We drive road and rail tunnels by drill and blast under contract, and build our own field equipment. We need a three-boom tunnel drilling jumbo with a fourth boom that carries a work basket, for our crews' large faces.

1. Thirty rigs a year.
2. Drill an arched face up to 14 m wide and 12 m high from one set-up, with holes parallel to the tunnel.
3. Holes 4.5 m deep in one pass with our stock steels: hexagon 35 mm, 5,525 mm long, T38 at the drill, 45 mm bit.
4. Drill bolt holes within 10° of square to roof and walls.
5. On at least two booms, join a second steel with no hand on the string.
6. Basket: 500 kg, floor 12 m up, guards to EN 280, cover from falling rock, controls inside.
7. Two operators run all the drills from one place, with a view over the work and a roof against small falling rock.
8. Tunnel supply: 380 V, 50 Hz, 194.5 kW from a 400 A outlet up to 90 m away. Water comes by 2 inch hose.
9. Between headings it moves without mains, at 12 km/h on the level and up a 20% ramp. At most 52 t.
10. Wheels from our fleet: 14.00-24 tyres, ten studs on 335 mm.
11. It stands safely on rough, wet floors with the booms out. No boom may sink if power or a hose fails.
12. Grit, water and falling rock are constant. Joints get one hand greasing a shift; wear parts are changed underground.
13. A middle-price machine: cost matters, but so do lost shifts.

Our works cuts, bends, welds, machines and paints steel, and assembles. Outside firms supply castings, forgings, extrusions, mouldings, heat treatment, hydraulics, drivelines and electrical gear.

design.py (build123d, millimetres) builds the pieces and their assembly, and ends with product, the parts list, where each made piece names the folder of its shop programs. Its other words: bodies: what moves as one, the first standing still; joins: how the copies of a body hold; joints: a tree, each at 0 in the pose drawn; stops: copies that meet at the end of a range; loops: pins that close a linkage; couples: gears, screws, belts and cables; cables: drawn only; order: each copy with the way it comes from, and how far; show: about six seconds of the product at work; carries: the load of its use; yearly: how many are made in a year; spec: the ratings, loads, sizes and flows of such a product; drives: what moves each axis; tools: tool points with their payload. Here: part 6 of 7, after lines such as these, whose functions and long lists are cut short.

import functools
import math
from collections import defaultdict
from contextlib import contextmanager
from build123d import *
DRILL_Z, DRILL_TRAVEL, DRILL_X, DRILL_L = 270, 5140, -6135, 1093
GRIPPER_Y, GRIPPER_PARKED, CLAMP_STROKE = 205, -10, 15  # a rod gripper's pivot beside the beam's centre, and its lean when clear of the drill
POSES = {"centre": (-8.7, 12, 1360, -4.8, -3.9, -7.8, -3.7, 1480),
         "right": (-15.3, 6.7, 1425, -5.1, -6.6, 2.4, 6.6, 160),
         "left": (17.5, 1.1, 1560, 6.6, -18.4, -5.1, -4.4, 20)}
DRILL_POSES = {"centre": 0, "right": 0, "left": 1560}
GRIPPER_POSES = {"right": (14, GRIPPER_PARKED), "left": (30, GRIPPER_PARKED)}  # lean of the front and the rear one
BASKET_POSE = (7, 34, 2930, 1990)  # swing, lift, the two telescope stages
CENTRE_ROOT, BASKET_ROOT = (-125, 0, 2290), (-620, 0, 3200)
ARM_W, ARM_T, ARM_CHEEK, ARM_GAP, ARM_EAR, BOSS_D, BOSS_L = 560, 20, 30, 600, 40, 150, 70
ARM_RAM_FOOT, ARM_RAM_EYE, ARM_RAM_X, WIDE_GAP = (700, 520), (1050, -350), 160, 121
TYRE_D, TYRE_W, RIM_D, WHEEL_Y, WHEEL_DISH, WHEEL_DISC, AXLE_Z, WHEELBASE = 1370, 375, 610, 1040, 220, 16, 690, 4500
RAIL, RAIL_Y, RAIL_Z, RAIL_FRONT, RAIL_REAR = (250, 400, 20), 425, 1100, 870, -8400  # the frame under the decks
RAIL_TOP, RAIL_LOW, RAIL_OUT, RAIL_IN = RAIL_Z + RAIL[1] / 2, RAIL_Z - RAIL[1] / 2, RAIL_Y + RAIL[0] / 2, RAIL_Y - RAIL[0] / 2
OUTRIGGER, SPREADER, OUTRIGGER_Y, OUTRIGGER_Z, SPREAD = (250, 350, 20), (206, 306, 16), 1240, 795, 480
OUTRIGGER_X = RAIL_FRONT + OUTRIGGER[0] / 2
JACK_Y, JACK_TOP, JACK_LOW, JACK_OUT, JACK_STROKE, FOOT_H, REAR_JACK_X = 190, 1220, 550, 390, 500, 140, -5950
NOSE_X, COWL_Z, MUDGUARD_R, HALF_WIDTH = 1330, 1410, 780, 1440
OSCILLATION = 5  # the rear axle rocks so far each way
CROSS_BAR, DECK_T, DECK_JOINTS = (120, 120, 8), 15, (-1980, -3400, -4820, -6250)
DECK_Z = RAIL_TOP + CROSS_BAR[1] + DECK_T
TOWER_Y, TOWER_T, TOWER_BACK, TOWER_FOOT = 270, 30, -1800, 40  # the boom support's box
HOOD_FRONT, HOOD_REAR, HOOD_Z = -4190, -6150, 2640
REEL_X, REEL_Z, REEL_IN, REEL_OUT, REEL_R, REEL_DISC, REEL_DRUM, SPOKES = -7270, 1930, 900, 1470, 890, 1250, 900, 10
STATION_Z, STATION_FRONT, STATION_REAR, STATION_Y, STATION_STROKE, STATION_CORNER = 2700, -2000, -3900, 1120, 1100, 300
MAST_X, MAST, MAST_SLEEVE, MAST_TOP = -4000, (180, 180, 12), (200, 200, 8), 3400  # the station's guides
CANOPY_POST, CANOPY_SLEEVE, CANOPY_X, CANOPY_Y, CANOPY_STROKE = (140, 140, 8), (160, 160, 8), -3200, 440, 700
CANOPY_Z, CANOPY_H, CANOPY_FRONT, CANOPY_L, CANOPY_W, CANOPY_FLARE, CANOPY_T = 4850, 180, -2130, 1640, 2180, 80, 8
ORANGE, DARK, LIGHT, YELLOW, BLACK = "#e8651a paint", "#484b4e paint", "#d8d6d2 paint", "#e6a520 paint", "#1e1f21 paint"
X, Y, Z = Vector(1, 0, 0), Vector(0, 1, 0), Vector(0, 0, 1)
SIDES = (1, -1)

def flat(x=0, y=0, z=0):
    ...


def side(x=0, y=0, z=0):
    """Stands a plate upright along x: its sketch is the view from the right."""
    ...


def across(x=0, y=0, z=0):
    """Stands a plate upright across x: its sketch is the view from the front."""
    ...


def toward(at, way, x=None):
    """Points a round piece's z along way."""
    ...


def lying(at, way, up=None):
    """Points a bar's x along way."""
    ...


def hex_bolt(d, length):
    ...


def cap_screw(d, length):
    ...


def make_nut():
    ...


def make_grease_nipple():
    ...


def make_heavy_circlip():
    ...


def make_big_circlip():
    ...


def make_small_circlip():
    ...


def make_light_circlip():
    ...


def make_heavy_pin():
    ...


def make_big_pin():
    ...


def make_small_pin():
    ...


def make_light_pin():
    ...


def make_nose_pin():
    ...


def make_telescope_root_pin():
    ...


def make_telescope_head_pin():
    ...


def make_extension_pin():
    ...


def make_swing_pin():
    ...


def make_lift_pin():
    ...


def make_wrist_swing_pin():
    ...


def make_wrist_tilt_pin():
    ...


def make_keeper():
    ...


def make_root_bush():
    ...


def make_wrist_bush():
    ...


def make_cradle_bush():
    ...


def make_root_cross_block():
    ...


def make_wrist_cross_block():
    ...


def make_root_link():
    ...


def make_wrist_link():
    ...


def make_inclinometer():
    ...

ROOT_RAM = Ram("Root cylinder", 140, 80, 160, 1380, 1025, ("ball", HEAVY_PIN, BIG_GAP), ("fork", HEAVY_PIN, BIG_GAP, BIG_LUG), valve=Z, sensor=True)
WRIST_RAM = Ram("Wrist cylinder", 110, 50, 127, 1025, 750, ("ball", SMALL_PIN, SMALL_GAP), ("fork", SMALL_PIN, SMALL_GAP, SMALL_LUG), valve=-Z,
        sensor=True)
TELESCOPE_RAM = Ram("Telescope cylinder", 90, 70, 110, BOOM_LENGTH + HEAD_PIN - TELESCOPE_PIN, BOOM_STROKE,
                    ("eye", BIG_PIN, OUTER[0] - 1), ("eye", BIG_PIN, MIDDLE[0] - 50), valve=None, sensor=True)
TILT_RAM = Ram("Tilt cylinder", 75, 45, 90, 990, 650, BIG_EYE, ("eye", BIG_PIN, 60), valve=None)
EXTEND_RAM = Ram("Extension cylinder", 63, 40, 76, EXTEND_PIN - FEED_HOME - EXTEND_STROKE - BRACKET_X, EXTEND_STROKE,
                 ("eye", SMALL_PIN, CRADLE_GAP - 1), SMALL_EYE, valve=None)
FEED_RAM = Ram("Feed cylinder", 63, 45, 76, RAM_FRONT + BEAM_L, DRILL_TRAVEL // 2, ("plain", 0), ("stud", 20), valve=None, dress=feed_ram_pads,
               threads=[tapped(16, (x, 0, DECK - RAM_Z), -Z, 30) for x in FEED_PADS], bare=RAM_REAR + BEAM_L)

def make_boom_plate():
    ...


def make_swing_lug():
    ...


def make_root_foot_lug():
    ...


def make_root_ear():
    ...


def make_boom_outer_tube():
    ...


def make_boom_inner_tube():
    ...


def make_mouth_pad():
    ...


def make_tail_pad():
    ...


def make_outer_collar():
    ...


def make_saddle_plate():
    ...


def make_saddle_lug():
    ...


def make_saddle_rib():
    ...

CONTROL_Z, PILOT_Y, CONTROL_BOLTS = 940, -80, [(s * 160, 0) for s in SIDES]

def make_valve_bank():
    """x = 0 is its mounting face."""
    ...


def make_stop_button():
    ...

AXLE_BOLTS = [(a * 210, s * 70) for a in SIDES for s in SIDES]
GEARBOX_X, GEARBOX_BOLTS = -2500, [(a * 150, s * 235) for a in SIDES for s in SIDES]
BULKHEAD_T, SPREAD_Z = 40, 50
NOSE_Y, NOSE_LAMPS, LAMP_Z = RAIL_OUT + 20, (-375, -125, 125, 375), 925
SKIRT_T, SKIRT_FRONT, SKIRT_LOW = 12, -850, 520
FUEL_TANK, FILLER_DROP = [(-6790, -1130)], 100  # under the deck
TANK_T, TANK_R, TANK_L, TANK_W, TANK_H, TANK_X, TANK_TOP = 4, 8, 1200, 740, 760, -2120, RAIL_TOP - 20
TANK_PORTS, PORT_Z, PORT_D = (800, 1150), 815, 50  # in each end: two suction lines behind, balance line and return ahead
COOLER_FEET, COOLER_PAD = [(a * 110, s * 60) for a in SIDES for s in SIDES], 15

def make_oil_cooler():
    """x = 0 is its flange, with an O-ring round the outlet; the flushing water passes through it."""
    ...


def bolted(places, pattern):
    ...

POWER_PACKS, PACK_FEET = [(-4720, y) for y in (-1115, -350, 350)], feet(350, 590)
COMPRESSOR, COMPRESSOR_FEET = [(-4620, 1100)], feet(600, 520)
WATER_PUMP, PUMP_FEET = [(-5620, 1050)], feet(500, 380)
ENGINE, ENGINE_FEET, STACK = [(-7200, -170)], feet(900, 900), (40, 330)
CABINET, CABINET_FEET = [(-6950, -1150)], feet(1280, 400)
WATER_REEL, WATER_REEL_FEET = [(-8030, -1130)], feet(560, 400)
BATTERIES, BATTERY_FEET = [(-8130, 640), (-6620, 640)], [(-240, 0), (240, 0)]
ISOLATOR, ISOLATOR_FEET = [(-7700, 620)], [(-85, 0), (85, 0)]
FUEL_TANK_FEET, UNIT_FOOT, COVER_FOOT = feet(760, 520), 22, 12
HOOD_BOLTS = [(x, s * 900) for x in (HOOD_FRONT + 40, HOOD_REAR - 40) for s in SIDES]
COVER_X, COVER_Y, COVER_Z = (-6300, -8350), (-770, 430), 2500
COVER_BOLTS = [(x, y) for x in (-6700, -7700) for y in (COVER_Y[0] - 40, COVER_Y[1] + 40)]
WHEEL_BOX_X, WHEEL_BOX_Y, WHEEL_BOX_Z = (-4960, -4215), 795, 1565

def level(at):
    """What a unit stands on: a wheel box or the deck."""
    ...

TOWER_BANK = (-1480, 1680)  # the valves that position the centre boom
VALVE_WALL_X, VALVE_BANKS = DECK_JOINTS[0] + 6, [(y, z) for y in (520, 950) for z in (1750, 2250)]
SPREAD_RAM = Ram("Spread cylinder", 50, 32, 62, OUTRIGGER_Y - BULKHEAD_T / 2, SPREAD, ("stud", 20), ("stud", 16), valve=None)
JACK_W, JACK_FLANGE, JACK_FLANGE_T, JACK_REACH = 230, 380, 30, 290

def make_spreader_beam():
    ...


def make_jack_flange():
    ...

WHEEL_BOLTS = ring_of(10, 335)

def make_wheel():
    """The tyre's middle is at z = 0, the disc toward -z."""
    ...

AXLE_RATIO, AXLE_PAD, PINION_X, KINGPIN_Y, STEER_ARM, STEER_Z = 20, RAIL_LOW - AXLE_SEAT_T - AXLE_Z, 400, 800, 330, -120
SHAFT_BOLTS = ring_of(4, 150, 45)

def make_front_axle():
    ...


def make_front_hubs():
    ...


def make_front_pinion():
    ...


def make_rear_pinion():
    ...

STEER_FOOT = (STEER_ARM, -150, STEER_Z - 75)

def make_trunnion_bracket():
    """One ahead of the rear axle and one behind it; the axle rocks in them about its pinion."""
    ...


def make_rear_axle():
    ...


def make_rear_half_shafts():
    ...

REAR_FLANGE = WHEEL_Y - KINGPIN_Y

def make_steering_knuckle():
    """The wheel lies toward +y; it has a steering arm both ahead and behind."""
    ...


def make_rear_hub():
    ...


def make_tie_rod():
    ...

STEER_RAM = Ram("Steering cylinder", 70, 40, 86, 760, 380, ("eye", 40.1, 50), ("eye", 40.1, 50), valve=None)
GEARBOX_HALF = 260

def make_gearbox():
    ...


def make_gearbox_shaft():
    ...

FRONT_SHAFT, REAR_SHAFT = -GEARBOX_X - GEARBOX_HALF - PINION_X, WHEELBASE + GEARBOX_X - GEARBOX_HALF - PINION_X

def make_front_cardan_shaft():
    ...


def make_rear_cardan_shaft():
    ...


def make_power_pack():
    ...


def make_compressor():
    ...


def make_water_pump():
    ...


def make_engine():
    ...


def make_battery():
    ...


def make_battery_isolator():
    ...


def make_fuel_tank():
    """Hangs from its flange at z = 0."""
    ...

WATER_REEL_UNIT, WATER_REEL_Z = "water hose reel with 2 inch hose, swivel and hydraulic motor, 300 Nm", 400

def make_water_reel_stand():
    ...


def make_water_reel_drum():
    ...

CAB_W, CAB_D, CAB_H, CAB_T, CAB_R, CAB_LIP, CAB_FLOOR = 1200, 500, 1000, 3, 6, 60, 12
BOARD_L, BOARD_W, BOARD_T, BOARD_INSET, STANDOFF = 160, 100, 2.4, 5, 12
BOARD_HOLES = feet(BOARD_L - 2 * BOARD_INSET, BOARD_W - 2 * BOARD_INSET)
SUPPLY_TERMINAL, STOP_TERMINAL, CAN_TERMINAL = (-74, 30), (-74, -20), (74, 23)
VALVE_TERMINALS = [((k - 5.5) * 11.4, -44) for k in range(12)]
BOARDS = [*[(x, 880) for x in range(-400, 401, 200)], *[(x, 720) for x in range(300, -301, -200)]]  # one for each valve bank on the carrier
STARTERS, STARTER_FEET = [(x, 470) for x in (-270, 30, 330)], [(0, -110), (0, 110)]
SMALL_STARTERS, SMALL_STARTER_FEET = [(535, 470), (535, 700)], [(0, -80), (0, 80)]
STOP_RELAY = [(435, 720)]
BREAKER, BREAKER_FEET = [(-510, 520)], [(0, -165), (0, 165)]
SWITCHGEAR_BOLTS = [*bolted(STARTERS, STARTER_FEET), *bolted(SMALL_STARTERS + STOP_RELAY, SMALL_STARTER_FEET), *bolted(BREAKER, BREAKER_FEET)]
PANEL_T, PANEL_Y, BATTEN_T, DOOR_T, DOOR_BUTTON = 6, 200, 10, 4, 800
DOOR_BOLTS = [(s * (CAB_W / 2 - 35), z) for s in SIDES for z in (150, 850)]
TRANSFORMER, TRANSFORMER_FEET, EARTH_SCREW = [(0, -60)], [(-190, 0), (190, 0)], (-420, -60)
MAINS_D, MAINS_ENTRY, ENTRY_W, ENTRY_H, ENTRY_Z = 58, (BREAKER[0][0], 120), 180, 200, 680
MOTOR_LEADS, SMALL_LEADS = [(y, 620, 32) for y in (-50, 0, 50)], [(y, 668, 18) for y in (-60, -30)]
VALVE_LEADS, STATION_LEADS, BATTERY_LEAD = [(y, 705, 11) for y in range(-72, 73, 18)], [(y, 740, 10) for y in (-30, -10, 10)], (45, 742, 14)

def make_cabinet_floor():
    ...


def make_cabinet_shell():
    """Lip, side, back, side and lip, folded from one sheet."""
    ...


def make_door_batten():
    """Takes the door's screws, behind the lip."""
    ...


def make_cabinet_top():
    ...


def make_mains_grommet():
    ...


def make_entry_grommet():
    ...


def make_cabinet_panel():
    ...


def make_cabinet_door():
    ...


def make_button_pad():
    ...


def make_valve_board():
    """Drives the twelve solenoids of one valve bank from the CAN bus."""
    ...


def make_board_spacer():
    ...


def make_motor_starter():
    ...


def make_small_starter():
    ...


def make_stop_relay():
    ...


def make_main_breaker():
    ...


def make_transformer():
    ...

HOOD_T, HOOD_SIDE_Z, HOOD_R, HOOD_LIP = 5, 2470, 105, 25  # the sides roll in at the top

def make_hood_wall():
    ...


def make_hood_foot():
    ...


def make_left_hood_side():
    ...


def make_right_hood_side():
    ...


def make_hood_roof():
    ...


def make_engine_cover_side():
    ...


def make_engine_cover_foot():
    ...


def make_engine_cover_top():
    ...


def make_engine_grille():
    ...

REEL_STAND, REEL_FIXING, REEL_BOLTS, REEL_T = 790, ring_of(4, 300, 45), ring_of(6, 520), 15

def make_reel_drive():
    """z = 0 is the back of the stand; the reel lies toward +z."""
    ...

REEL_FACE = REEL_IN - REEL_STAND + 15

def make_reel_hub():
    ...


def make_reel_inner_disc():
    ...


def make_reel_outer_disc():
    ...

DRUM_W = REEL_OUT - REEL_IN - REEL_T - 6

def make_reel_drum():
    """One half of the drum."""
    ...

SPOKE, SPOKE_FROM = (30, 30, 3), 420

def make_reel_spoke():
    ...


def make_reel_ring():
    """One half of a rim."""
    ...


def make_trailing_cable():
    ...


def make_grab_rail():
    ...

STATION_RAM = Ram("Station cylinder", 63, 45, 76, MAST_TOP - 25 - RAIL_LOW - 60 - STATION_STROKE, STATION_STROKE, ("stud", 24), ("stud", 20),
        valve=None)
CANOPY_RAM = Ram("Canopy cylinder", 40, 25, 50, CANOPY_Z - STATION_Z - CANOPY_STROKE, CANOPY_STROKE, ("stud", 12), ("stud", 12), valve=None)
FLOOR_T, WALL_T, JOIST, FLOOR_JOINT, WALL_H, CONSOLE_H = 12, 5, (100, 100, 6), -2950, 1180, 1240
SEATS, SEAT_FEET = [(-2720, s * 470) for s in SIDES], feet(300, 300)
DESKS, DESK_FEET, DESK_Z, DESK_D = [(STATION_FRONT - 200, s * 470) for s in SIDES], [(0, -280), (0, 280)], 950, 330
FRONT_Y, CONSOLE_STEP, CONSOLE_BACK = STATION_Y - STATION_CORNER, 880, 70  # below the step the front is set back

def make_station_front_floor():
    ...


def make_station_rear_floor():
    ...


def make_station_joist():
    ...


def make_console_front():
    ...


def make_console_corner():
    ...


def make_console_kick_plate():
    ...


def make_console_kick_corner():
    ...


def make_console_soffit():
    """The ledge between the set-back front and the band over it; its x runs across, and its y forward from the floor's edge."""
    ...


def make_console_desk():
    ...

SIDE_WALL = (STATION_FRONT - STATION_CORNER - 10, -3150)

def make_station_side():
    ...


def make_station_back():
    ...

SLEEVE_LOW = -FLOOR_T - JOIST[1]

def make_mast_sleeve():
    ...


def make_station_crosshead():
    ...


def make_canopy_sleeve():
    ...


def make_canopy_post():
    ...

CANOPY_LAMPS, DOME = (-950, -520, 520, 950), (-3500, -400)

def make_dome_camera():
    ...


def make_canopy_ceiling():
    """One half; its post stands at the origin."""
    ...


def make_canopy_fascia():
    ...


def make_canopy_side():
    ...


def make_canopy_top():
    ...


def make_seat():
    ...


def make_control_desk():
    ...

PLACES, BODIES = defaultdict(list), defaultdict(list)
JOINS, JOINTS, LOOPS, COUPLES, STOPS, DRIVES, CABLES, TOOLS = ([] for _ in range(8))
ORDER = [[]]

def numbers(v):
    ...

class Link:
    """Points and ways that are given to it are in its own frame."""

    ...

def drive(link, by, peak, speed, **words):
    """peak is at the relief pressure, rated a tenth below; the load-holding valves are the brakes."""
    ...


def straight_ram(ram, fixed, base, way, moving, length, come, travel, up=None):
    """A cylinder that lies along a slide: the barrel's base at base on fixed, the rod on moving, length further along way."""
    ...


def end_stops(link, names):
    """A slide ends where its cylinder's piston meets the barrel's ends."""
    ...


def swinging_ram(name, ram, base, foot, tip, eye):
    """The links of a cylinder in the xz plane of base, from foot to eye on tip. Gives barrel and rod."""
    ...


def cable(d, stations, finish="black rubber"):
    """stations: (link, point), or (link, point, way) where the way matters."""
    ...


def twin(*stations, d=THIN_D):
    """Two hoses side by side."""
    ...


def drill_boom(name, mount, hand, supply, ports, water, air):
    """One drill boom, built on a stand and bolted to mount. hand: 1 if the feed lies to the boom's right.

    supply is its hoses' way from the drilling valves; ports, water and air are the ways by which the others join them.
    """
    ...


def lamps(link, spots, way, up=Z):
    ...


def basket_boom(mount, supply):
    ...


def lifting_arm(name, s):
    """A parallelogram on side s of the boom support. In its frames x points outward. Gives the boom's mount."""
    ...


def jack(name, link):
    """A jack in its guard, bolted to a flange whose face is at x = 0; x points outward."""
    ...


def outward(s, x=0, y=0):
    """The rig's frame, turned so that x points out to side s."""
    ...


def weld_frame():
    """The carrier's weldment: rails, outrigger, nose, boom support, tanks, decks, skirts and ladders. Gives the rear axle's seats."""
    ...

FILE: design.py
def running_gear(seats):
    """Axles, wheels and the shafts between them; the rear axle's seats stop its rocking. Gives that axle."""
    front, trunnions = rig.at(flat(z=AXLE_Z)), rig.at(flat(-WHEELBASE, 0, AXLE_Z))
    rear = trunnions.hinge("axle oscillation", (0, 0, 0), X, 0, (-OSCILLATION, OSCILLATION), holds_by="load")
    wheels = front.hinge("front wheels", (0, 0, 0), Y)
    shaft = front.hinge("propeller shaft", (0, 0, 0), X)
    halves = rear.hinge("rear half shafts", (0, 0, 0), Y)
    back = Rot(0, 0, 180)
    unit = [front.place(make_front_axle, back), wheels.place(make_front_hubs, flat()), shaft.place(make_front_pinion, back)]
    front.step(unit, -Z, 600)
    COUPLES.append({"follows": shaft.body, "drive": wheels.body, "ratio": AXLE_RATIO, "between": [unit[2], unit[1]], "unit": True})

    unit = [rear.place(make_rear_axle, flat()), halves.place(make_rear_half_shafts, flat()), shaft.place(make_rear_pinion, flat(-WHEELBASE))]
    COUPLES.append({"follows": halves.body, "drive": shaft.body, "ratio": 1 / AXLE_RATIO, "between": unit[1:3], "unit": True})
    knuckles = {1: rear.hinge("steering", (0, KINGPIN_Y, 0), Z, 0, (-30, 30)), -1: rear.hinge("right knuckle", (0, -KINGPIN_Y, 0), Z)}
    hubs = {s: knuckles[s].hinge(f"{name} rear wheel", (0, 0, 0), Y) for s, name in zip(SIDES, ("left", "right"))}
    for s in SIDES:
        turn = Rot(0, 0, 90 - s * 90)
        unit += [knuckles[s].place(make_steering_knuckle, turn), hubs[s].place(make_rear_hub, turn)]
        COUPLES.append({"follows": hubs[s].body, "drive": halves.body, "ratio": 1, "between": [unit[-1], unit[1]], "unit": True})
    z = STEER_FOOT[2]
    tie = knuckles[1].hinge("tie rod", (-STEER_ARM, 0, z), Z)
    LOOPS.append({"between": [tie.body, knuckles[-1].body], "at": numbers(knuckles[-1].point((-STEER_ARM, 0, z))), "axis": [0, 0, 1]})
    barrel, piston = swinging_ram("steering cylinder", STEER_RAM, rear.at(Plane(STEER_FOOT, Y, X).location), (0, 0, 0), knuckles[1],
            (STEER_ARM, 0, z))
    ram = [barrel.place(STEER_RAM.barrel, flat()), piston.place(STEER_RAM.rod, flat())]
    brackets = [trunnions.place(make_trunnion_bracket, Rot(0, 0, angle)) for angle in (0, 180)]
    rear.step([*unit, tie.place(make_tie_rod, Rot(0, 0, -90)), *ram, *brackets], -Z, 600)
    STOPS.extend({"joint": rear.body, "at": s * OSCILLATION, "between": [unit[0], seats[s]]} for s in SIDES)
    end_stops(piston, ram)
    drive(knuckles[1], ram, STEER_RAM.pull() * STEER_ARM / 1000 * 0.85, 15, brake=False)
    for axle in (front, trunnions):
        axle.screw(hex_bolt(24, 60), [(x, s * RAIL_Y + y, AXLE_PAD - 35) for s in SIDES for x, y in AXLE_BOLTS], -Z)

    gearbox = [front.place(make_gearbox, flat(GEARBOX_X)), shaft.place(make_gearbox_shaft, flat(GEARBOX_X))]
    front.step(gearbox, -Z, 800)
    front.screw(hex_bolt(20, 50), [(GEARBOX_X + x, y, AXLE_PAD - 25) for x, y in GEARBOX_BOLTS], -Z)
    drive(wheels, gearbox, 4400 * AXLE_RATIO, 350)  # the torque is that of low gear, for a 25% grade; the speed that of high gear
    for make, start, length in ((make_front_cardan_shaft, GEARBOX_X + GEARBOX_HALF, FRONT_SHAFT),
            (make_rear_cardan_shaft, PINION_X - WHEELBASE, REAR_SHAFT)):
        shaft.put(make, flat(start), -Z, 400)
        for s in SIDES:
            for x, way in ((start + 15, X), (start + length - 15, -X)):
                shaft.screw(hex_bolt(16, 40), [(x, y, z) for y, z in SHAFT_BOLTS if y * s > 0], way, Y * (s * 80), Z * -300)

    for s in SIDES:
        for link, face, twin in ((wheels, WHEEL_Y, True), (hubs[s], REAR_FLANGE, False)):
            for u in (-1, 1) if twin else (1,):
                link.put(make_wheel, toward((0, s * (face + u * WHEEL_DISH), 0), Y * (s * u)), Y * s, 1000)
            link.screw(hex_bolt(20, 65 if twin else 50), [(x, s * (face + WHEEL_DISC), z) for x, z in WHEEL_BOLTS], Y * s)
    return rear


def cabinet():
    """The carrier, from the middle of the cabinet's floor."""
    return rig.at(flat(*CABINET[0], DECK_Z + CAB_FLOOR))


def cooler(s):
    return rig.at(flat(TANK_X + TANK_T + COOLER_PAD, s * TANK_PORTS[1], PORT_Z))


def tower_bank():
    return rig.at(flat(TOWER_BANK[0], TOWER_Y, TOWER_BANK[1]) * Rot(0, 0, 90))


def fit_cabinet():
    box, front = cabinet(), -CAB_D / 2
    panel = box.at(side(0, PANEL_Y - PANEL_T / 2))
    with box.aside("cabinet", Z, 1200):
        floor = box.put(make_cabinet_floor, flat(z=-CAB_FLOOR / 2))
        shell = box.put(make_cabinet_shell, Plane((CAB_W / 2 - CAB_LIP, front, CAB_H), X, Y).location, Z, weld=floor)
        box.put(make_cabinet_panel, side(0, PANEL_Y), Z, 800, weld=shell)
        for x, _ in DOOR_BOLTS[::2]:
            box.put(make_door_batten, side(x, front + CAB_T + BATTEN_T / 2), Z, 1000, weld=shell)
        top = box.put(make_cabinet_top, flat(z=CAB_H + CAB_T / 2), Z, weld=shell)
        box.put(make_mains_grommet, flat(*MAINS_ENTRY, CAB_H + CAB_T), Z, 50, press=top)
        box.put(make_entry_grommet, across(CAB_W / 2, 0, ENTRY_Z), X, 50, press=shell)
        box.put(make_transformer, flat(*TRANSFORMER[0]), -Y, 500)
        box.screw(hex_bolt(10, 30), [(*at, 20) for at in bolted(TRANSFORMER, TRANSFORMER_FEET)], Z, Y * -500)
        box.screw(cap_screw(8, 10), [(*EARTH_SCREW, 0)], Z, Y * -500)
        for make, places in ((make_small_starter, SMALL_STARTERS), (make_main_breaker, BREAKER), (make_motor_starter, STARTERS),
                (make_stop_relay, STOP_RELAY)):
            names = [panel.place(make, flat(*at)) for at in places]
            x = places[0][0]
            panel.step(names, [Z * 200, X * -math.copysign(60, x), Z * 400] if abs(x) > 500 else Z, 600)
        for s in SIDES:
            panel.screw(cap_screw(6, 16), [(x, z, 6) for x, z in SWITCHGEAR_BOLTS if x * s > 0], Z, Z * 200, X * (-s * 20), Z * 400)
        panel.step([panel.place(make_board_spacer, flat(*at)) for at in bolted(BOARDS, BOARD_HOLES)], Z, 600)
        panel.step([panel.place(make_valve_board, flat(*at, STANDOFF)) for at in BOARDS], Z, 600)
        panel.screw(cap_screw(3, 8), [(*at, STANDOFF + BOARD_T) for at in bolted(BOARDS, BOARD_HOLES)], Z, Z * 600)
        with box.aside("cabinet door", -Y, 300):
            door = box.put(make_cabinet_door, side(0, front - DOOR_T / 2))
            box.put(make_button_pad, side(0, front - DOOR_T - 4, DOOR_BUTTON), -Y, 50, weld=door)
            box.put(make_stop_button, toward((0, front - DOOR_T - 8, DOOR_BUTTON), -Y), -Y, 50)
        box.screw(cap_screw(6, 16), [(x, front - DOOR_T, z) for x, z in DOOR_BOLTS], -Y)
    rig.screw(hex_bolt(12, 25), [(*at, DECK_Z + CAB_FLOOR) for at in bolted(CABINET, CABINET_FEET)], Z)

def fit_deck():
    """Power units, cabinet, hoods, valves and the cable reel."""
    for make, places, pattern in ((make_power_pack, POWER_PACKS, PACK_FEET), (make_compressor, COMPRESSOR, COMPRESSOR_FEET),
            (make_water_pump, WATER_PUMP, PUMP_FEET), (make_engine, ENGINE, ENGINE_FEET),
                                  (make_battery, BATTERIES, BATTERY_FEET), (make_battery_isolator, ISOLATOR, ISOLATOR_FEET)):
        for at in places:
            rig.put(make, flat(*at, level(at)), Z, 1200)
            rig.screw(hex_bolt(12, 35), [(*spot, level(at) + UNIT_FOOT) for spot in bolted([at], pattern)], Z)
    drum = rig.hinge("water reel", (*WATER_REEL[0], DECK_Z + WATER_REEL_Z), Y)
    unit = [rig.place(make_water_reel_stand, flat(*WATER_REEL[0], DECK_Z)), drum.place(make_water_reel_drum, flat())]
    rig.step(unit, Z, 1200)
    rig.screw(hex_bolt(12, 35), [(*spot, DECK_Z + UNIT_FOOT) for spot in bolted(WATER_REEL, WATER_REEL_FEET)], Z)
    drive(drum, unit, 300, 90, brake=False)
    rig.put(make_fuel_tank, flat(*FUEL_TANK[0], DECK_Z - DECK_T), -Z, 1000)
    rig.screw(hex_bolt(12, 25), [(*at, DECK_Z - DECK_T - COVER_FOOT) for at in bolted(FUEL_TANK, FUEL_TANK_FEET)], -Z)
    fit_cabinet()

    stand = rig.at(toward((REEL_X, REEL_STAND - 15, REEL_Z), Y, X))
    reel = stand.hinge("cable reel", (0, 0, 0), Z)
    unit = [stand.place(make_reel_drive, flat()), reel.place(make_reel_hub, flat())]
    stand.step(unit, Z, 500)
    stand.screw(hex_bolt(20, 55), [(x, y, 0) for x, y in REEL_FIXING], -Z, Z * -270, Y * -1000)
    drive(reel, unit, 1000, 60, brake=False)
    with reel.aside("cable reel", Z, 800):
        z = REEL_FACE
        discs = [reel.put(make_reel_inner_disc, flat(z=z + REEL_T / 2))]
        drums = []
        for s in SIDES:
            drums.append(reel.put(make_reel_drum, Rot(0, 0, 90 - s * 90) * Plane((0, -REEL_DRUM / 2, z + REEL_T + DRUM_W), X, Y).location, Z,
                    weld=[*discs, *drums]))
        discs.append(reel.put(make_reel_outer_disc, flat(z=z + REEL_T + DRUM_W + 3), Z, weld=drums))
        for disc, height, way in ((discs[0], z - SPOKE[1] / 2, -Z), (discs[1], z + REEL_OUT - REEL_IN + SPOKE[1] / 2, Z)):
            spokes = [reel.put(make_reel_spoke, Rot(0, 0, (k + 0.5) * 360 / SPOKES) * flat(SPOKE_FROM, 0, height), way,
                    weld=disc) for k in range(SPOKES)]
            for k in (0, 1):
                reel.put(make_reel_ring, Rot(0, 0, 90 + 180 * k) * flat(0, -REEL_R, height), Y * (1 - 2 * k),
                        weld=spokes[k * SPOKES // 2:][:SPOKES // 2])
        ORDER[-1].append({"put": [reel.place(make_trailing_cable, flat(z=z + REEL_T))], "in_place": "wound"})
    for s in SIDES:
        reel.screw(hex_bolt(12, 35), [(x, y, REEL_FACE - 20) for x, y in REEL_BOLTS if x * s > 0], -Z, Z * -10, X * (s * 350), Y * -1500)

    with rig.aside("engine cover", Z, 1400):
        top = rig.put(make_engine_cover_top, flat(z=COVER_Z + HOOD_T / 2))
        for y, s in zip(COVER_Y, (-1, 1)):
            wall = rig.put(make_engine_cover_side, side(0, y + s * HOOD_T / 2), -Z, weld=top)
            rig.put(make_engine_cover_foot, flat(-7200, y + s * 40, DECK_Z + COVER_FOOT / 2), -Z, weld=wall)
        rig.put(make_engine_grille, across(COVER_X[1] + 10), -X, weld=top)
    rig.screw(hex_bolt(12, 25), [(*at, DECK_Z + COVER_FOOT) for at in COVER_BOLTS], Z)
    with rig.aside("hood", Z, 2200):
        walls = [rig.put(make_hood_wall, across(HOOD_FRONT))]
        edge = HALF_WIDTH + SKIRT_T
        sides = [rig.put(make, Plane((0, s * edge, 0), Z, Y * -s).location, Y * s, weld=walls[0])
                 for s, make in zip(SIDES, (make_left_hood_side, make_right_hood_side))]
        walls.append(rig.put(make_hood_wall, across(HOOD_REAR), -X, weld=sides))
        roofs = []
        for s, wall, x in zip(SIDES, walls, (HOOD_FRONT + 40, HOOD_REAR - 40)):
            rig.put(make_hood_foot, flat(x, 0, DECK_Z + COVER_FOOT / 2), -Z, weld=wall)
            roofs.append(rig.put(make_hood_roof, flat(z=HOOD_Z + 4) * Rot(90 - s * 90, 0, 0), Z, weld=[*walls, *roofs]))
    for s in SIDES:
        rig.screw(hex_bolt(12, 25), [(x, y, DECK_Z + COVER_FOOT) for x, y in HOOD_BOLTS if (x > HOOD_REAR) == (s > 0)], Z, X * (s * 60), Z * 1500)

    for s in SIDES:
        face = VALVE_WALL_X + 6
        rig.step([rig.place(make_valve_bank, flat(face, s * y, z)) for y, z in VALVE_BANKS], X, 40)
        rig.screw(hex_bolt(10, 25), [(face + 15, s * y, z) for y, z in bolted(VALVE_BANKS, CONTROL_BOLTS)], X)
        cooler(s).put(make_oil_cooler, flat(), X)
        cooler(s).screw(hex_bolt(10, 25), [(12, y, z) for y, z in COOLER_FEET], X)
    tower_bank().put(make_valve_bank, flat(), X)
    tower_bank().screw(hex_bolt(10, 25), [(15, y, z) for y, z in CONTROL_BOLTS], X)
    lamps(rig, [(NOSE_X + 30, y, LAMP_Z) for y in NOSE_LAMPS], X)


def fit_station():
    station = rig.slide("station lift", (0, 0, STATION_Z - STATION_STROKE), Z, STATION_STROKE, STATION_STROKE)
    canopy = station.slide("canopy lift", (0, 0, CANOPY_Z - STATION_Z - CANOPY_STROKE), Z, CANOPY_STROKE, CANOPY_STROKE)
    lifter = straight_ram(STATION_RAM, rig, (MAST_X, 0, RAIL_LOW + 60), Z, station, STATION_RAM.closed + STATION_STROKE, Z, 2600)
    with station.aside("station", Z, 1200):
        floors = [station.put(make_station_rear_floor, flat(z=-FLOOR_T / 2))]
        floors.append(station.put(make_station_front_floor, flat(z=-FLOOR_T / 2), X, weld=floors[0]))
        back = station.put(make_station_back, across(STATION_REAR + 4), Z, weld=floors[0])
        kick = station.put(make_console_kick_plate, across(STATION_FRONT - CONSOLE_BACK - 12.5), Z, weld=floors[1])
        soffit = station.put(make_console_soffit, flat(STATION_FRONT, 0, CONSOLE_STEP - WALL_T / 2) * Rot(0, 0, -90), Z, weld=kick)
        front = station.put(make_console_front, across(STATION_FRONT - 12.5), Z, weld=soffit)
        station.put(make_console_desk, flat(STATION_FRONT - 15, 0, DESK_Z - 4), -X, weld=front)
        sleeves = []
        for s in SIDES:
            joist = station.put(make_station_joist, flat(STATION_REAR, s * (RAIL_Y - 50), -FLOOR_T - JOIST[1] / 2), -Z, weld=floors)
            sleeves.append(station.put(make_mast_sleeve, lying((MAST_X, s * RAIL_Y, SLEEVE_LOW), Z), -X, weld=[back, joist]))
            station.put(make_canopy_sleeve, lying((CANOPY_X, s * CANOPY_Y, 0), Z), Z, weld=floors[0])
            run = Vector(-1, s).normalized()
            station.put(make_console_corner, toward((STATION_FRONT - 17, s * (FRONT_Y - 8), 0), run.cross(Z), run), Z, 400, weld=soffit)
            station.put(make_console_kick_corner, toward((STATION_FRONT - CONSOLE_BACK - 17, s * (FRONT_Y - 37), 0), run.cross(Z), run), X, 600,
                    weld=[floors[1], soffit])
            wall = station.put(make_station_side, side(0, s * (STATION_Y - 12.5)), Y * s, weld=floors)
            station.put(make_grab_rail, Plane((SIDE_WALL[1] + 200, s * (STATION_Y - 10), 200), Y * s, X * s).location, Y * s, weld=wall)
        station.put(make_station_crosshead, flat(MAST_X, 0, MAST_TOP - STATION_Z - 12.5), Z, weld=sleeves)
        station.step([station.place(make_seat, flat(*at)) for at in SEATS], Z, 1400)
        station.screw(hex_bolt(10, 30), [(*at, 20) for at in bolted(SEATS, SEAT_FEET)], Z, X * -500, Z * 1500)
        station.step([station.place(make_control_desk, flat(*at, DESK_Z)) for at in DESKS], Z, 1400)
        station.screw(cap_screw(8, 35), [(*at, DESK_Z + UNIT_FOOT) for at in bolted(DESKS, DESK_FEET)], Z)
        station.put(make_stop_button, flat(STATION_FRONT - 265, 0, DESK_Z), Z)
        rams = [straight_ram(CANOPY_RAM, station, (CANOPY_X, s * CANOPY_Y, 0), Z, canopy, CANOPY_RAM.closed + CANOPY_STROKE, Z, 1500) for s in SIDES]
        with canopy.aside("canopy", Z, 1500):
            halves = [flat(CANOPY_X, s * CANOPY_Y) * Rot(90 - s * 90, 0, 0) for s in SIDES]
            ceilings = [canopy.put(make_canopy_ceiling, flat(z=CANOPY_T / 2) * halves[0])]
            ceilings.append(canopy.put(make_canopy_ceiling, flat(z=CANOPY_T / 2) * halves[1], -Y, weld=ceilings[0]))
            ends = [canopy.put(make_canopy_fascia, across(x, 0, CANOPY_T), Z, weld=ceilings) for x in (CANOPY_FRONT - 14,
                    CANOPY_FRONT - CANOPY_L + 14)]
            for s, half, ceiling in zip(SIDES, halves, ceilings):
                canopy.put(make_canopy_post, lying((CANOPY_X, s * CANOPY_Y, 0), -Z), -Z, weld=ceiling)
                lean = Vector(0, s * CANOPY_H, -CANOPY_FLARE).normalized()
                canopy.put(make_canopy_side, Plane(Vector(CANOPY_FRONT, s * (CANOPY_W / 2 - 10), CANOPY_T) + lean * 2.5, X, lean * -s).location, lean,
                        weld=ends)
                canopy.put(make_canopy_top, flat(z=CANOPY_H + 1.5 * CANOPY_T) * half, Z, weld=ends)
            lamps(canopy, [(CANOPY_FRONT - 10, y, CANOPY_T + CANOPY_H / 2) for y in CANOPY_LAMPS], X)
            canopy.put(make_dome_camera, flat(*DOME), -Z, 50)
        canopy.screw(hex_bolt(12, 35), [(CANOPY_X, s * CANOPY_Y, CANOPY_T) for s in SIDES], Z, Z * 250)
    station.screw(hex_bolt(20, 55), [(MAST_X, 0, MAST_TOP - STATION_Z)], Z)
    for s in SIDES:  # a safety rope closes each entrance
        y = s * (STATION_Y - 20)
        cable(8, [(station, (SIDE_WALL[1], s * (STATION_Y - 12.5), 1000)), (station, ((SIDE_WALL[1] + STATION_REAR) / 2, y, 950)),
                (station, (STATION_REAR + 8, y, 1000))], YELLOW)
    end_stops(station, lifter)
    end_stops(canopy, rams[0])
    drive(station, lifter, STATION_RAM.push(), 50)
    drive(canopy, rams[0], 2 * CANOPY_RAM.push(), 50)
    return station, canopy


# Valve banks on each side of the wall: 0 drills with the centre boom (left) or moves the basket (right), 1 positions the side boom,
# 2 works the carrier and the lifting arm, 3 drills with the side boom. The drilling banks also work the root cylinders and grippers.
def valve(k, s, dz=0, dy=0):
    """The front of a valve bank on side s."""
    y, z = VALVE_BANKS[k]
    return rig, (VALVE_WALL_X + 126, s * y + dy, z + dz), X


def side_ports(s):
    return lambda dy, dz: [valve(1, s, dz, dy), (rig, (VALVE_WALL_X + 200, s * (VALVE_BANKS[1][0] + 110) + dy,
            VALVE_BANKS[1][1] - 70 + dz + s * dy / 3), Y * s)]


def centre_ports(dy, dz):
    return [(tower_bank(), (120, dy, dz), X)]


def arm_loom(s, arm, column):
    """The way of a side boom's hoses: up behind its lifting arm and column."""
    rear = s * (ARM_GAP / 2 + 130)
    return [(*valve(3, s)[:2], Vector(1, s * 0.3)), (rig, (VALVE_WALL_X + 270, s * 1200, 2290), Y * s), (rig, (VALVE_WALL_X + 190, s * 1560, 2650)),
            (arm, (1100, rear, -520)), (arm, (1850, rear, -430)), (column, (400, rear - s * 120, 130)),
            (column, (250, rear - s * 250, 900)), (column, (270, s * 130, 1560)), (column, (40, s * 90, 1860)), (column,
                    (-430, s * 50, 1850)), (column, (-660, -s * 150, 1680))]


def on_rig(*stations):
    """Stations on the carrier: points, or (point, way)."""
    return [(rig, *s) if len(tuple(s)) == 2 else (rig, s) for s in stations]


def trunk(s, dy, dz):
    """Forward between the power packs, along the deck and through the valve wall."""
    y = s * (700 + dy)
    return on_rig(((-5150, s * 700 + s * dy / 4, 1720 + dz * 2 + dy), X), ((-4330, y, 1555 + dz), X), ((-3800, y, 1475 + dz), X),
            ((VALVE_WALL_X - 100, y + s * 25, 1480 + dz), X))


def spine(y, x0, x1):
    """Between the frame's rails, over its ties and under the deck."""
    way = X * math.copysign(1, x1 - x0)
    return on_rig(((x0, y, RAIL_TOP - 25), way), ((x1, y, RAIL_TOP - 25), way))


def to_bank(k, s, dx):
    """Up the valve wall and into the side of a bank."""
    y, z = VALVE_BANKS[k]
    way = math.copysign(1, y - 735)
    return on_rig(((VALVE_WALL_X + dx + 30, s * (735 - way * 45), z - 130), Z), ((VALVE_WALL_X + dx, s * (y - way * 137), z), Y * (s * way)))


def chain_of_lamps(link, spots):
    for a, b in zip(spots, spots[1:]):
        way = (Vector(b) - Vector(a)).normalized()
        cable(6, [(link, Vector(a) + way * 55), (link, Vector(b) - way * 55)])


def terminal(k, spot, ahead=0):
    """A point over valve board k."""
    return Vector(BOARDS[k][0] + spot[0], PANEL_Y - PANEL_T / 2 - STANDOFF - BOARD_T - 8 - ahead, BOARDS[k][1] + spot[1])


def relay(x=0, z=0):
    """A point on the stop relay's front."""
    return Vector(STOP_RELAY[0][0] + x, PANEL_Y - PANEL_T / 2 - 100, STOP_RELAY[0][1] + z)


BASKET_LEAD, LAMP_LEADS, DESK_LEADS = 1, (2, 3, 4), {0: 0, 2: len(BOARDS) - 1}  # boards whose leads carry more cores; a desk's lead and its board


def cabinet_wiring():
    box = cabinet()
    inside = lambda *stations: [(box, *s) if len(tuple(s)) == 2 else (box, s) for s in stations]
    (bx, bz), (ex, ey), deep = BREAKER[0], EARTH_SCREW, MAINS_ENTRY[1]

    def jumper(d, a, b, out):
        """A wire that arches from one terminal to another, out to y."""
        cable(d, inside((a, -Y), (((a.X + b.X) / 2, out, (a.Z + b.Z) / 2), Vector(b.X - a.X, 0, b.Z - a.Z)), (b, Y)))

    cable(MAINS_D, [(rig, (REEL_X, 600, REEL_Z + 100), Z), (rig, (REEL_X - 40, 540, 2480)), (rig, (REEL_X - 150, 150, 2700), -Y),
                    *inside(((bx, deep + 260, CAB_H + 300), -Y), ((bx, deep, CAB_H + 50), -Z), ((bx, deep, bz + 145), -Z))])
    edges = [bx + 70, *[x + s * 134 for x, _ in STARTERS for s in (-1, 1)], SMALL_STARTERS[0][0] - 40]
    for a, b in zip(edges[::2], edges[1::2]):  # the three phases pass from the breaker along the starters
        cable(32, inside((a, deep + 20, STARTERS[0][1]), (b, deep + 20, STARTERS[0][1])))
    (x, low), (_, high) = SMALL_STARTERS
    cable(18, inside((x, deep + 50, low + 60), (x, deep + 50, high - 60)))
    cable(14, inside(((bx + 30, deep, bz - 145), -Z), ((-153, -30, 200), X)))
    earth = "#7fae2a plastic"
    cable(14, inside(((bx - 30, deep, bz - 145), -Z), ((ex, ey, 8), -Z)), earth)
    cable(6, inside(((ex, ey - 6, 4), -Y), (ex, -180, 120), ((ex, -CAB_D / 2, 300), -Y)), earth)
    cable(6, inside(((0, -CAB_D / 2 - DOOR_T, DOOR_BUTTON), Y), (relay(0, 50), Y)))
    cable(10, inside(((-140, -60, 290), Z), (-420, -20, 700), (terminal(0, SUPPLY_TERMINAL), Y)))
    for k in range(len(BOARDS)):
        jumper(5, terminal(k, STOP_TERMINAL), relay(-25, 40 - 10 * k), 20)
        for spot in (*VALVE_TERMINALS, SUPPLY_TERMINAL, CAN_TERMINAL):  # the cores of the lead to the valve bank: solenoids, and sensors
            cable(2.5, inside((terminal(k, spot), -Y), (terminal(k, (0, -44), 70), -Y)))
        if k:
            jumper(8, terminal(k - 1, SUPPLY_TERMINAL), terminal(k, SUPPLY_TERMINAL), 90)
            jumper(6, terminal(k - 1, CAN_TERMINAL), terminal(k, CAN_TERMINAL), 50 if k == 5 else 110)  # one arches over the stop relay
    # The basket's stop button comes in by its valve bank's lead. Lamps and desks have fused outlets of their own on the transformer.
    jumper(5, terminal(BASKET_LEAD, (0, -44), 70), relay(10, 20), 0)
    leads = [*[(terminal(k, (0, -44), 70), Y) for k in LAMP_LEADS], *[(terminal(end, (200, 0), 190 - 10 * k), X) for k, end in DESK_LEADS.items()]]
    for x, (end, way) in zip(range(-100, 61, 40), sorted(leads, key=lambda lead: lead[0].X)):
        cable(6, inside(((x, -60, 290), Z), ((x + end.X) / 2 - 30, -80, (290 + end.Z) / 2 + 60), (end, way)))
    coils = [relay(25), *[Vector(x, 97, z) for x, z in SMALL_STARTERS[::-1]], *[Vector(x, 57, z) for x, z in STARTERS[::-1]]]
    for a, b in zip(coils, coils[1:]):
        jumper(5, a, b, min(a.Y, b.Y) - 50)


def power_cables(station, canopy):
    box = cabinet()
    through = lambda y, z: [(box, (CAB_W / 2 - 30, y, z), X), (box, (HOOD_REAR + 60 - CABINET[0][0], y, z), X)]
    for k, ((x, z), (px, py), (y, high, d)) in enumerate(zip(STARTERS, POWER_PACKS, MOTOR_LEADS)):
        cable(d, [(box, (x + 50, 90, z + 80), Vector(0.6, -0.4, 1)), *through(y, high),
                *on_rig((-5600, (py - 600) / 2 - 200 * (k == 0), level((px, py)) + 655 + 30 * k), ((px - 130, py, level((px, py)) + 615), X))])
    motors = ((COMPRESSOR[0][0] - 250, COMPRESSOR[0][1] + 120, WHEEL_BOX_Z + 330), X), ((WATER_PUMP[0][0] - 250, WATER_PUMP[0][1], DECK_Z + 345), -Z)
    for (x, z), (y, high, d), motor in zip(SMALL_STARTERS, SMALL_LEADS, motors):
        cable(d, [(box, (x - 28, 97, z + math.copysign(35, high - z)), Vector(-0.5, -1, 0)), *through(y, high),
                *on_rig((-5950, -700, 2230), (-5840 + y, 600, 2230), motor)])
    down = lambda s: on_rig((-5950, -950, 2170), (-5800, s * 660, 2100 if s > 0 else 1950))
    for k, (y, z, d) in enumerate(VALVE_LEADS):
        s = SIDES[k % 2]
        end = to_bank(k // 2, s, 100) if k < 8 else [(rig, (-1800, 560, 1540)), (tower_bank(), (70, 137, -40), -Y)]
        cable(d, [(box, terminal(k, (0, -44), 70), -Y), (box, (BOARDS[k][0] + 70, y / 2 - 10, (BOARDS[k][1] - 44 + z) / 2)), *through(y, z), *down(s),
                *trunk(s, k // 2 * 13 - 60, 35), *end])

    def riser(k):
        """Up to the station: a lead from each end of the CAN bus, and between them the stop button's."""
        y, z, _ = STATION_LEADS[k]
        end = DESK_LEADS.get(k, 0)
        start = [(box, terminal(end, CAN_TERMINAL), -Y), (box, terminal(end, (200, 0), 190 - 10 * k), X), (box, (380, y - 10, 800 - 25 * k))]
        start = [(box, relay(10, -40), Vector(-0.3, -1, 0))] if k == 1 else start
        return [*start, *through(y, z), *down(-1), *trunk(-1, y - 20, 55)[:3], (rig, (-2900, y - 300, 1500)),
                (station, (STATION_FRONT - 150, y, -250), Z), (station, (STATION_FRONT - 150, y, 100), Z)]

    for (x, y), k in zip(DESKS, (2, 0)):
        cable(10, [*riser(k), (station, (x - 230, y * 0.8, DESK_Z - 80)), (station, (x - 115, y, DESK_Z + 60), X)])
    cable(10, [*riser(1), (station, (STATION_FRONT - 265, 0, DESK_Z - 8), Z)])
    front = CANOPY_FRONT + 15
    cable(8, [(station, (DESKS[0][0] - 115, DESKS[0][1] - 100, DESK_Z + 60), -X), (station, (-2450, 120, 300)), (station, (-2900, 120, 40)),
            (station, (CANOPY_X, 330, 500), Z), (canopy, (CANOPY_X + 30, 330, -200), Z),
              (canopy, (CANOPY_X + 250, 400, -20), X), (canopy, (front - 100, 520, -50), X), (canopy, (front + 10, 520, -15),
                      Vector(0.5, 0, 1)), (canopy, (front + 15, 520, CANOPY_T + CANOPY_H / 2 - 55), Z)])
    cable(8, [(station, (DESKS[1][0] - 115, DESKS[1][1] + 100, DESK_Z + 60), -X), (station, (-2450, -120, 300)), (station, (-2900, -120, 40)),
            (station, (CANOPY_X - 70, -230, 120)), (station, (CANOPY_X - 130, -380, 450)), (station, (CANOPY_X - 130, -CANOPY_Y, 900), Z),
            (canopy, (CANOPY_X - 130, -CANOPY_Y, -200), Z),
            (canopy, (DOME[0] + 18, DOME[1], -40), -X)])
    chain_of_lamps(canopy, [(front, y, CANOPY_T + CANOPY_H / 2) for y in CANOPY_LAMPS])
    cable(8, [valve(2, 1, 50), *on_rig((-1720, 720, 1560), ((-1400, 470, 1370), X), ((800, 470, 1350), X), (960, 420, 1290),
            ((NOSE_X + 20, NOSE_LAMPS[3], LAMP_Z + 110), X), ((NOSE_X + 65, NOSE_LAMPS[3], LAMP_Z + 55), -Z))])
    chain_of_lamps(rig, [(NOSE_X + 55, y, LAMP_Z) for y in NOSE_LAMPS])

    # The two batteries lie in series. Through the isolator they start the engine, and run the boards on the move.
    (ax, y), (bx, _), (x0, y0), post = *BATTERIES, ISOLATOR[0], DECK_Z + 255
    forward = lambda dy, z: on_rig(((x0 + 45, y0 + dy, DECK_Z + 110), Z), (x0 + 170, 560 + dy, z + 60), ((-7200, 485, z), X), ((-6380, 485, z), X),
            ((-6235, 350, z + 60), -Y))
    starter = lambda z: on_rig(((-6400, 230, z), -X), ((-6720, ENGINE[0][1] + 230, z + 80), -Y))
    cable(16, on_rig(((ax + 170, y - 60, post), Z), (ax + 270, y - 50, 1800), ((x0 - 40, y0, DECK_Z + 110), -Z)))
    cable(16, [*forward(-25, 1600), *starter(1720)])
    cable(16, [*on_rig(((bx + 170, y - 60, post), Z), (-6340, 530, 1810), ((-6235, 370, 1820), -Y)), *starter(1820)])
    cable(16, on_rig(((ax + 170, y + 60, post), Z), (-7500, 700, 1770), (-6800, 700, 1790), ((bx + 170, y + 60, post), -Z)))
    y, z, d = BATTERY_LEAD
    cable(d, [*forward(25, 1640), *on_rig((-6225, -300, 2080), (-6225, -980, 2180)), (box, (CAB_W / 2 + 25, y, z), -X),
            (box, (CAB_W / 2 - 30, y, z), -X), (box, (380, -60, 600)), (box, (105, -60, 290), -Z)])


def water_way(s, centre=False):
    """From a cooler up to a boom's hoses."""
    if centre:
        return [(cooler(s), (215, 0, 200), X), (rig, (-1730, 1060, 1180), Vector(0, -1, 1)), (rig, (-1700, 600, 1700))]
    return [(cooler(s), (215, 0, 250), X), (rig, (-1715, s * 1140, 1250), Z), (rig, (-1730, s * 980, 1950), Z)]


def air_way(s, centre=False):
    """From the compressor's oiler to a boom's hoses."""
    (x, y), dy = COMPRESSOR[0], 12 + 10 * centre
    over = [(rig, (-5420, 500, 2050)), (rig, (-5450, -480, 2050))] if s < 0 else [(rig, (-5330, 800 + dy, 1800))]
    onward = [(-1760, 620, 1620)] if centre else [(-1800, s * 740, 1650), (-1770, s * 790, 2050)]
    return [(rig, (x - 330, y - 90 + s * dy, WHEEL_BOX_Z + 250), -X), *over, *trunk(s, dy, 35), *on_rig(*onward)]


def tank_hoses():
    """Oil from the tanks through the pumps to the valves and back; water through the coolers; fuel."""
    (ex, ey), rear = ENGINE[0], TANK_X - TANK_L - TANK_T

    def from_tank(s, k):
        lane, y = s * (665 + 70 * k), s * TANK_PORTS[k]
        return on_rig(((rear, y, PORT_Z), -X), ((-3650, y - s * 60 * k, 1160), Vector(-0.25, -0.2 * s * k, 1)),
                ((-3960, (lane + y) / 2, DECK_Z + 68), Vector(-1, -s * (0.3 + 0.6 * k), 0.1)), ((-4280, lane, DECK_Z + 70), -X))

    for (x, y), s, k in zip(POWER_PACKS, (-1, -1, 1), (1, 0, 0)):
        toward_lane = math.copysign(1, s * 700 - y)
        cable(60, [*from_tank(s, k), *on_rig(((x - 570, s * (665 + 70 * k), DECK_Z + 75), -X),
                ((x - 830, y + toward_lane * 120, level((x, y)) + 250), Vector(0, -toward_lane, 0.7)))])
    cable(45, [*from_tank(1, 1), *on_rig(((-5300, 735, DECK_Z + 70), -X), (-5650, 350, DECK_Z + 70), (-5850, -20, 1650),
            ((ex + 880, ey + 70, DECK_Z + 270), -X))])
    cable(25, [*on_rig(((ex + 880, ey, DECK_Z + 380), X), (-6000, -80, 1850), (-5750, 250, 2020), (-5500, 660, 1950)), *trunk(1, -10, 0), *to_bank(2, 1, 60)])  # steering and jacks on the diesel
    for (x, y), (bank, s) in zip(POWER_PACKS, ((3, -1), (0, 1), (3, 1))):
        cable(25, [*on_rig(((x - 1000, y, level((x, y)) + 400), Z), (x - 960, (y + s * 700) / 2, level((x, y)) + 605), (x - 800, s * 700, 1930)),
                *trunk(s, -40 if bank else -70, 0), *to_bank(bank, s, 60)])
    cable(25, [*on_rig(((POWER_PACKS[0][0] - 1000, POWER_PACKS[0][1] + 95, WHEEL_BOX_Z + 300), Y)), *trunk(-1, -70, 0), *to_bank(0, -1, 60)])
    for s in SIDES:
        (near, low), (far, high), x = VALVE_BANKS[0], VALVE_BANKS[3], VALVE_WALL_X + 45
        for z in (low, high):
            for dz in (-25, 25):  # pressure and return are carried over to the neighbouring bank
                cable(25, on_rig((x, s * (near + 137), z + dz), (x, s * (far - 137), z + dz)))
        for z, dy in ((low, 0), (high, 50)):  # returns
            cable(45, [*on_rig(((x + 30, s * (far + 137), z), Y * s), ((x + 15 + dy, s * 1410, 1270 - dy * 1.4), -Z)),
                    (cooler(s), (130 + dy * 0.6, s * 80, 230 - dy * 1.4), Vector(0, -s, -0.3))])
    for dz in (-25, 25):
        cable(25, [valve(0, 1, dz - 20, -105), (tower_bank(), (60, 137, dz), -Y)])
    front = TANK_X + TANK_T
    cable(60, on_rig(((front, TANK_PORTS[0], PORT_Z), X), ((front + 260, 540, PORT_Z), -Y), ((front + 260, -540, PORT_Z), -Y), ((front, -TANK_PORTS[0], PORT_Z), -X)))  # balance line
    x, y = WATER_PUMP[0]
    cable(38, [*on_rig(((x + 380, y - 40, DECK_Z + 350), -Y), ((x + 600, 790, 1770), X)), *trunk(1, 70, 0)[1:], (rig, (-1800, 830, 1280), -Z),
            (cooler(1), (130, -85, 230), Y)])
    cable(38, [(cooler(s), (130, s * -85, 57), -Y) for s in SIDES])
    x, y = FUEL_TANK[0]
    twin(*on_rig(((-7000, y + 220, 1250), Y), ((-7000, -640, DECK_Z), Z), ((-7000, ey - 230, DECK_Z + 300), Y)), d=12)


def carrier_hoses(arms, station, jacks, axle):
    cable(42, [*on_rig(((WATER_REEL[0][0], WATER_REEL[0][1] + 250, DECK_Z + WATER_REEL_Z - 55), -Z), ((-8030, -840, DECK_Z), Vector(0, 1, -1.5)),
            ((-7970, -670, 1350), Vector(0.6, 1, 0)), ((-7830, -450, 1350), Vector(0.6, 1, 0))), *spine(-130, -7480, -6250),
               *on_rig(((-6000, 0, DECK_Z), Vector(0.4, 0.8, 1)), (-5900, 500, 1590),
                       ((WATER_PUMP[0][0] + 150, WATER_PUMP[0][1] - 95, DECK_Z + 200), Y))])
    for dy in (-20, 20):  # the travel motor's closed circuit
        cable(32, [*on_rig(((ENGINE[0][0] + 760 + dy, ENGINE[0][1] + 130, DECK_Z + 300), Y), ((-6460 + dy, 150 + dy, DECK_Z), -Z)),
                *spine(130 + dy, -6290, -3100), (rig, (GEARBOX_X - 115, 30 + dy, 1225), X)])

    def aft(k, s, y, x):
        return [valve(k, s, -30), *on_rig((-1740, s * (VALVE_BANKS[k][0] - 60), 1560), (-1870, s * 380, 1440), (-1905, s * y, 1330)),
                *spine(s * y, -2050, x)]

    twin(*aft(2, 1, 200, -3550), (rig, (-3750, 180, 900)), (axle, (STEER_ARM + 42, 100, STEER_FOOT[2]), -X))
    twin(*aft(2, -1, 200, -3550), (rig, (MAST_X + 38, 0, 1100), -X))
    twin(*aft(2, 1, 235, -6720), *on_rig((-6990, 290, 1335), (-7060, 450, 1335), ((-7020, 620, DECK_Z), Z), ((REEL_X + 100, 620, REEL_Z), -X)))
    twin(*aft(2, -1, 235, -7400), *on_rig((-7620, -290, 1340), (-7720, -450, 1345), (-7830, -760, 1340), ((-7860, -855, DECK_Z), Z),
            ((WATER_REEL[0][0] + 55, WATER_REEL[0][1] + 225, DECK_Z + WATER_REEL_Z), -X)))
    for s in SIDES:
        front, rear = jacks[s]
        twin(*aft(2, s, 270, -5650), *on_rig((-5740, s * 425, 1360), (-5690, s * 720, 1250)), (rear, (JACK_Y + 10, -s * 79, 1060), Y * s))
        ahead = lambda y: [valve(2, s, 20), *on_rig((-1730, s * 760, 1540), ((-1400, s * y, 1375), X), ((550, s * y, 1370), X))]
        twin(*ahead(505), *on_rig((900, s * 750, 1290)), (front, (-330, s * 130, 1090)), (front, (-60, s * 250, 1160)), (front, (170, s * 240, 1090)),
                (front, (JACK_Y + 10, s * 79, 1060), Y * -s))
        for u in SIDES:
            port = Vector(OUTRIGGER_X + u * 15, s * (BULKHEAD_T / 2 + 22), OUTRIGGER_Z + s * SPREAD_Z + 27)
            cable(10, [*ahead(430 + u * 8), *on_rig((790, s * 250, 1290), (860, s * 100, 1170), ((port.X, port.Y, 1000), -Z), (port, -Z))])
        # one hose to each canopy cylinder; they sink by the canopy's weight
        cable(10, [*aft(2, -1, 165 + s * 6, -2150)[:-1], *on_rig((-2300, s * 6 - 165, 1300), ((STATION_FRONT - 400, 0, DECK_Z), Z)),
                (station, (CANOPY_X + 150, s * (CANOPY_Y + 60), -400)), (station, (CANOPY_X, s * CANOPY_Y, -FLOOR_T), Z)])
        barrel = arms[s][3]
        for y in (0, -2 * ARM_RAM_X):
            twin(valve(2, s, 45), (rig, (-1720, s * 900, 1980)), (barrel, (1300, y, 230)), (barrel, (1200, y, 54), -Z))


rig, jacks = Link("carrier", Rot(0, 0, -90)), {}
rear_seats = weld_frame()
for label, s in (("left", 1), ("right", -1)):
    sleeve = outward(s, OUTRIGGER_X)
    spreader = sleeve.slide(label + " jack spread", (OUTRIGGER_Y, 0, 0), X, SPREAD, SPREAD)
    z = OUTRIGGER_Z + s * SPREAD_Z
    ram = straight_ram(SPREAD_RAM, sleeve, (BULKHEAD_T / 2, 0, z), X, spreader, SPREAD_RAM.closed + SPREAD, X, 1400)
    with spreader.aside(label + " spreader", X, 1400):
        beam = spreader.put(make_spreader_beam, lying((0, 0, OUTRIGGER_Z), -X))
        spreader.put(make_jack_flange, across(JACK_FLANGE_T / 2), X, weld=beam)
    spreader.screw(hex_bolt(16, 60), [(JACK_FLANGE_T, 0, z)], X)
    end_stops(spreader, ram)
    drive(spreader, ram, SPREAD_RAM.push(), 50)
    jacks[s] = spreader.at(flat(JACK_FLANGE_T)), outward(s, REAR_JACK_X, RAIL_OUT + JACK_FLANGE_T)
    jack(label + " front jack", jacks[s][0])
    jack(label + " rear jack", jacks[s][1])
rear_axle = running_gear(rear_seats)
fit_deck()
station, canopy = fit_station()
arms = {s: lifting_arm(label, s) for label, s in (("left", 1), ("right", -1))}
drill_boom("centre", rig.at(flat(*CENTRE_ROOT)), 1, [valve(0, 1), (rig, (-1150, 490, 1830), X), (rig, (-750, 430, 1920))], centre_ports,
        water_way(1, True), air_way(1, True))
basket_floor = basket_boom(rig.at(flat(*BASKET_ROOT)), [valve(0, -1), (rig, (-1500, -430, 1850)), (rig, (-980, -420, 2150)),
        (rig, (-950, -430, 2700))])
for label, s in (("right", -1), ("left", 1)):
    mount, arm, column, _ = arms[s]
    drill_boom(label, mount, -s, arm_loom(s, arm, column), side_ports(s), water_way(s), air_way(s))
cabinet_wiring()
power_cables(station, canopy)
tank_hoses()
carrier_hoses(arms, station, jacks, rear_axle)

def copies(make):
    return [place * make() for place in PLACES[make.title]]


AXES = ("swing", "lift", "telescope", "wrist tilt", "wrist swing", "roll", "feed tilt", "feed extension")


def aim(name, swing, lift, out, feed_out, roll=0, feed_tilt=0):
    pose = (swing, lift, out, -lift, -swing, roll, feed_tilt, feed_out)
    return {f"{name} {axis}": round(value - drawn, 1) for axis, value, drawn in zip(AXES, pose, POSES[name])}


def lift_basket(swing, lift, first, second):
    moves = [value - drawn for value, drawn in zip((swing, lift, first, second), BASKET_POSE)]
    return {**dict(zip(("basket swing", "basket lift", "basket first stage", "basket second stage"), moves)), "basket levelling": -moves[1]}


def drills(depth, turns):
    return {f"{name} {axis}": value for name, out in DRILL_POSES.items() for axis, value in (("drill travel", depth - out), ("rotation", 360 * turns))}


def show():
    holes_at = {"centre": (0, 5, -30, 10), "right": (-12, 5, -45, 25), "left": (12, 0, 45, 25)}  # swing, lift; then roll, feed tilt

    def booms(out, feed_out, turned=False):
        return {joint: value for name, (swing, lift, *turn) in holes_at.items()
                for joint, value in aim(name, swing, lift, out, feed_out, *turn * turned).items()}

    parked = {name + " front gripper": GRIPPER_PARKED - front for name, (front, _) in GRIPPER_POSES.items()}
    steps = [({**booms(800, 400), **lift_basket(0, 45, 1200, 600), **parked, **drills(0, 0), "left arm": -20, "right arm": -20}, 1.5),
             (booms(1500, 1500), 0.7), (drills(DRILL_TRAVEL, 3), 1.2), (drills(0, 3), 0.4), (booms(1200, 1000, turned=True), 1)]
    back = {joint: 0 for move, _ in steps for joint in move if not joint.endswith("rotation")}
    return [{"move": move, "seconds": seconds} for move, seconds in [*steps, (back, 1.2)]]


if __name__ == "__main__":
    assembly = Compound(children=[
        *copies(make_nut),  # Nut
        *copies(make_grease_nipple),  # Grease nipple
        *copies(make_heavy_circlip),  # Heavy circlip
        *copies(make_big_circlip),  # Big circlip
        *copies(make_small_circlip),  # Small circlip
        *copies(make_light_circlip),  # Light circlip
        *copies(make_heavy_pin),  # Heavy pin
        *copies(make_big_pin),  # Big pin
        *copies(make_small_pin),  # Small pin
        *copies(make_light_pin),  # Light pin
        *copies(make_nose_pin),  # Nose pin
        *copies(make_telescope_root_pin),  # Telescope root pin
        *copies(make_telescope_head_pin),  # Telescope head pin
        *copies(make_extension_pin),  # Extension pin
        *copies(make_swing_pin),  # Swing pin
        *copies(make_lift_pin),  # Lift pin
        *copies(make_wrist_swing_pin),  # Wrist swing pin
        *copies(make_wrist_tilt_pin),  # Wrist tilt pin
        *copies(make_keeper),  # Keeper
        *copies(make_root_bush),  # Root bush
        *copies(make_wrist_bush),  # Wrist bush
        *copies(make_cradle_bush),  # Cradle bush
        *copies(make_root_cross_block),  # Root cross block
        *copies(make_wrist_cross_block),  # Wrist cross block
        *copies(make_root_link),  # Root link
        *copies(make_wrist_link),  # Wrist link
        *copies(make_inclinometer),  # Inclinometer
        *copies(ROOT_RAM.barrel),  # Root cylinder barrel
        *copies(ROOT_RAM.rod),  # Root cylinder rod
        *copies(ROOT_RAM.ball),  # Root cylinder ball
        *copies(WRIST_RAM.barrel),  # Wrist cylinder barrel
        *copies(WRIST_RAM.rod),  # Wrist cylinder rod
        *copies(WRIST_RAM.ball),  # Wrist cylinder ball
        *copies(TELESCOPE_RAM.barrel),  # Telescope cylinder barrel
        *copies(TELESCOPE_RAM.rod),  # Telescope cylinder rod
        *copies(TILT_RAM.barrel),  # Tilt cylinder barrel
        *copies(TILT_RAM.rod),  # Tilt cylinder rod
        *copies(EXTEND_RAM.barrel),  # Extension cylinder barrel
        *copies(EXTEND_RAM.rod),  # Extension cylinder rod
        *copies(FEED_RAM.barrel),  # Feed cylinder barrel
        *copies(FEED_RAM.rod),  # Feed cylinder rod
        *copies(make_boom_plate),  # Boom plate
        *copies(make_swing_lug),  # Swing lug
        *copies(make_root_foot_lug),  # Root foot lug
        *copies(make_root_ear),  # Root ear
        *copies(make_boom_outer_tube),  # Boom outer tube
        *copies(make_boom_inner_tube),  # Boom inner tube
        *copies(make_mouth_pad),  # Mouth pad
        *copies(make_tail_pad),  # Tail pad
        *copies(make_outer_collar),  # Outer collar
        *copies(make_saddle_plate),  # Saddle plate
        *copies(make_saddle_lug),  # Saddle lug
        *copies(make_saddle_rib),  # Saddle rib
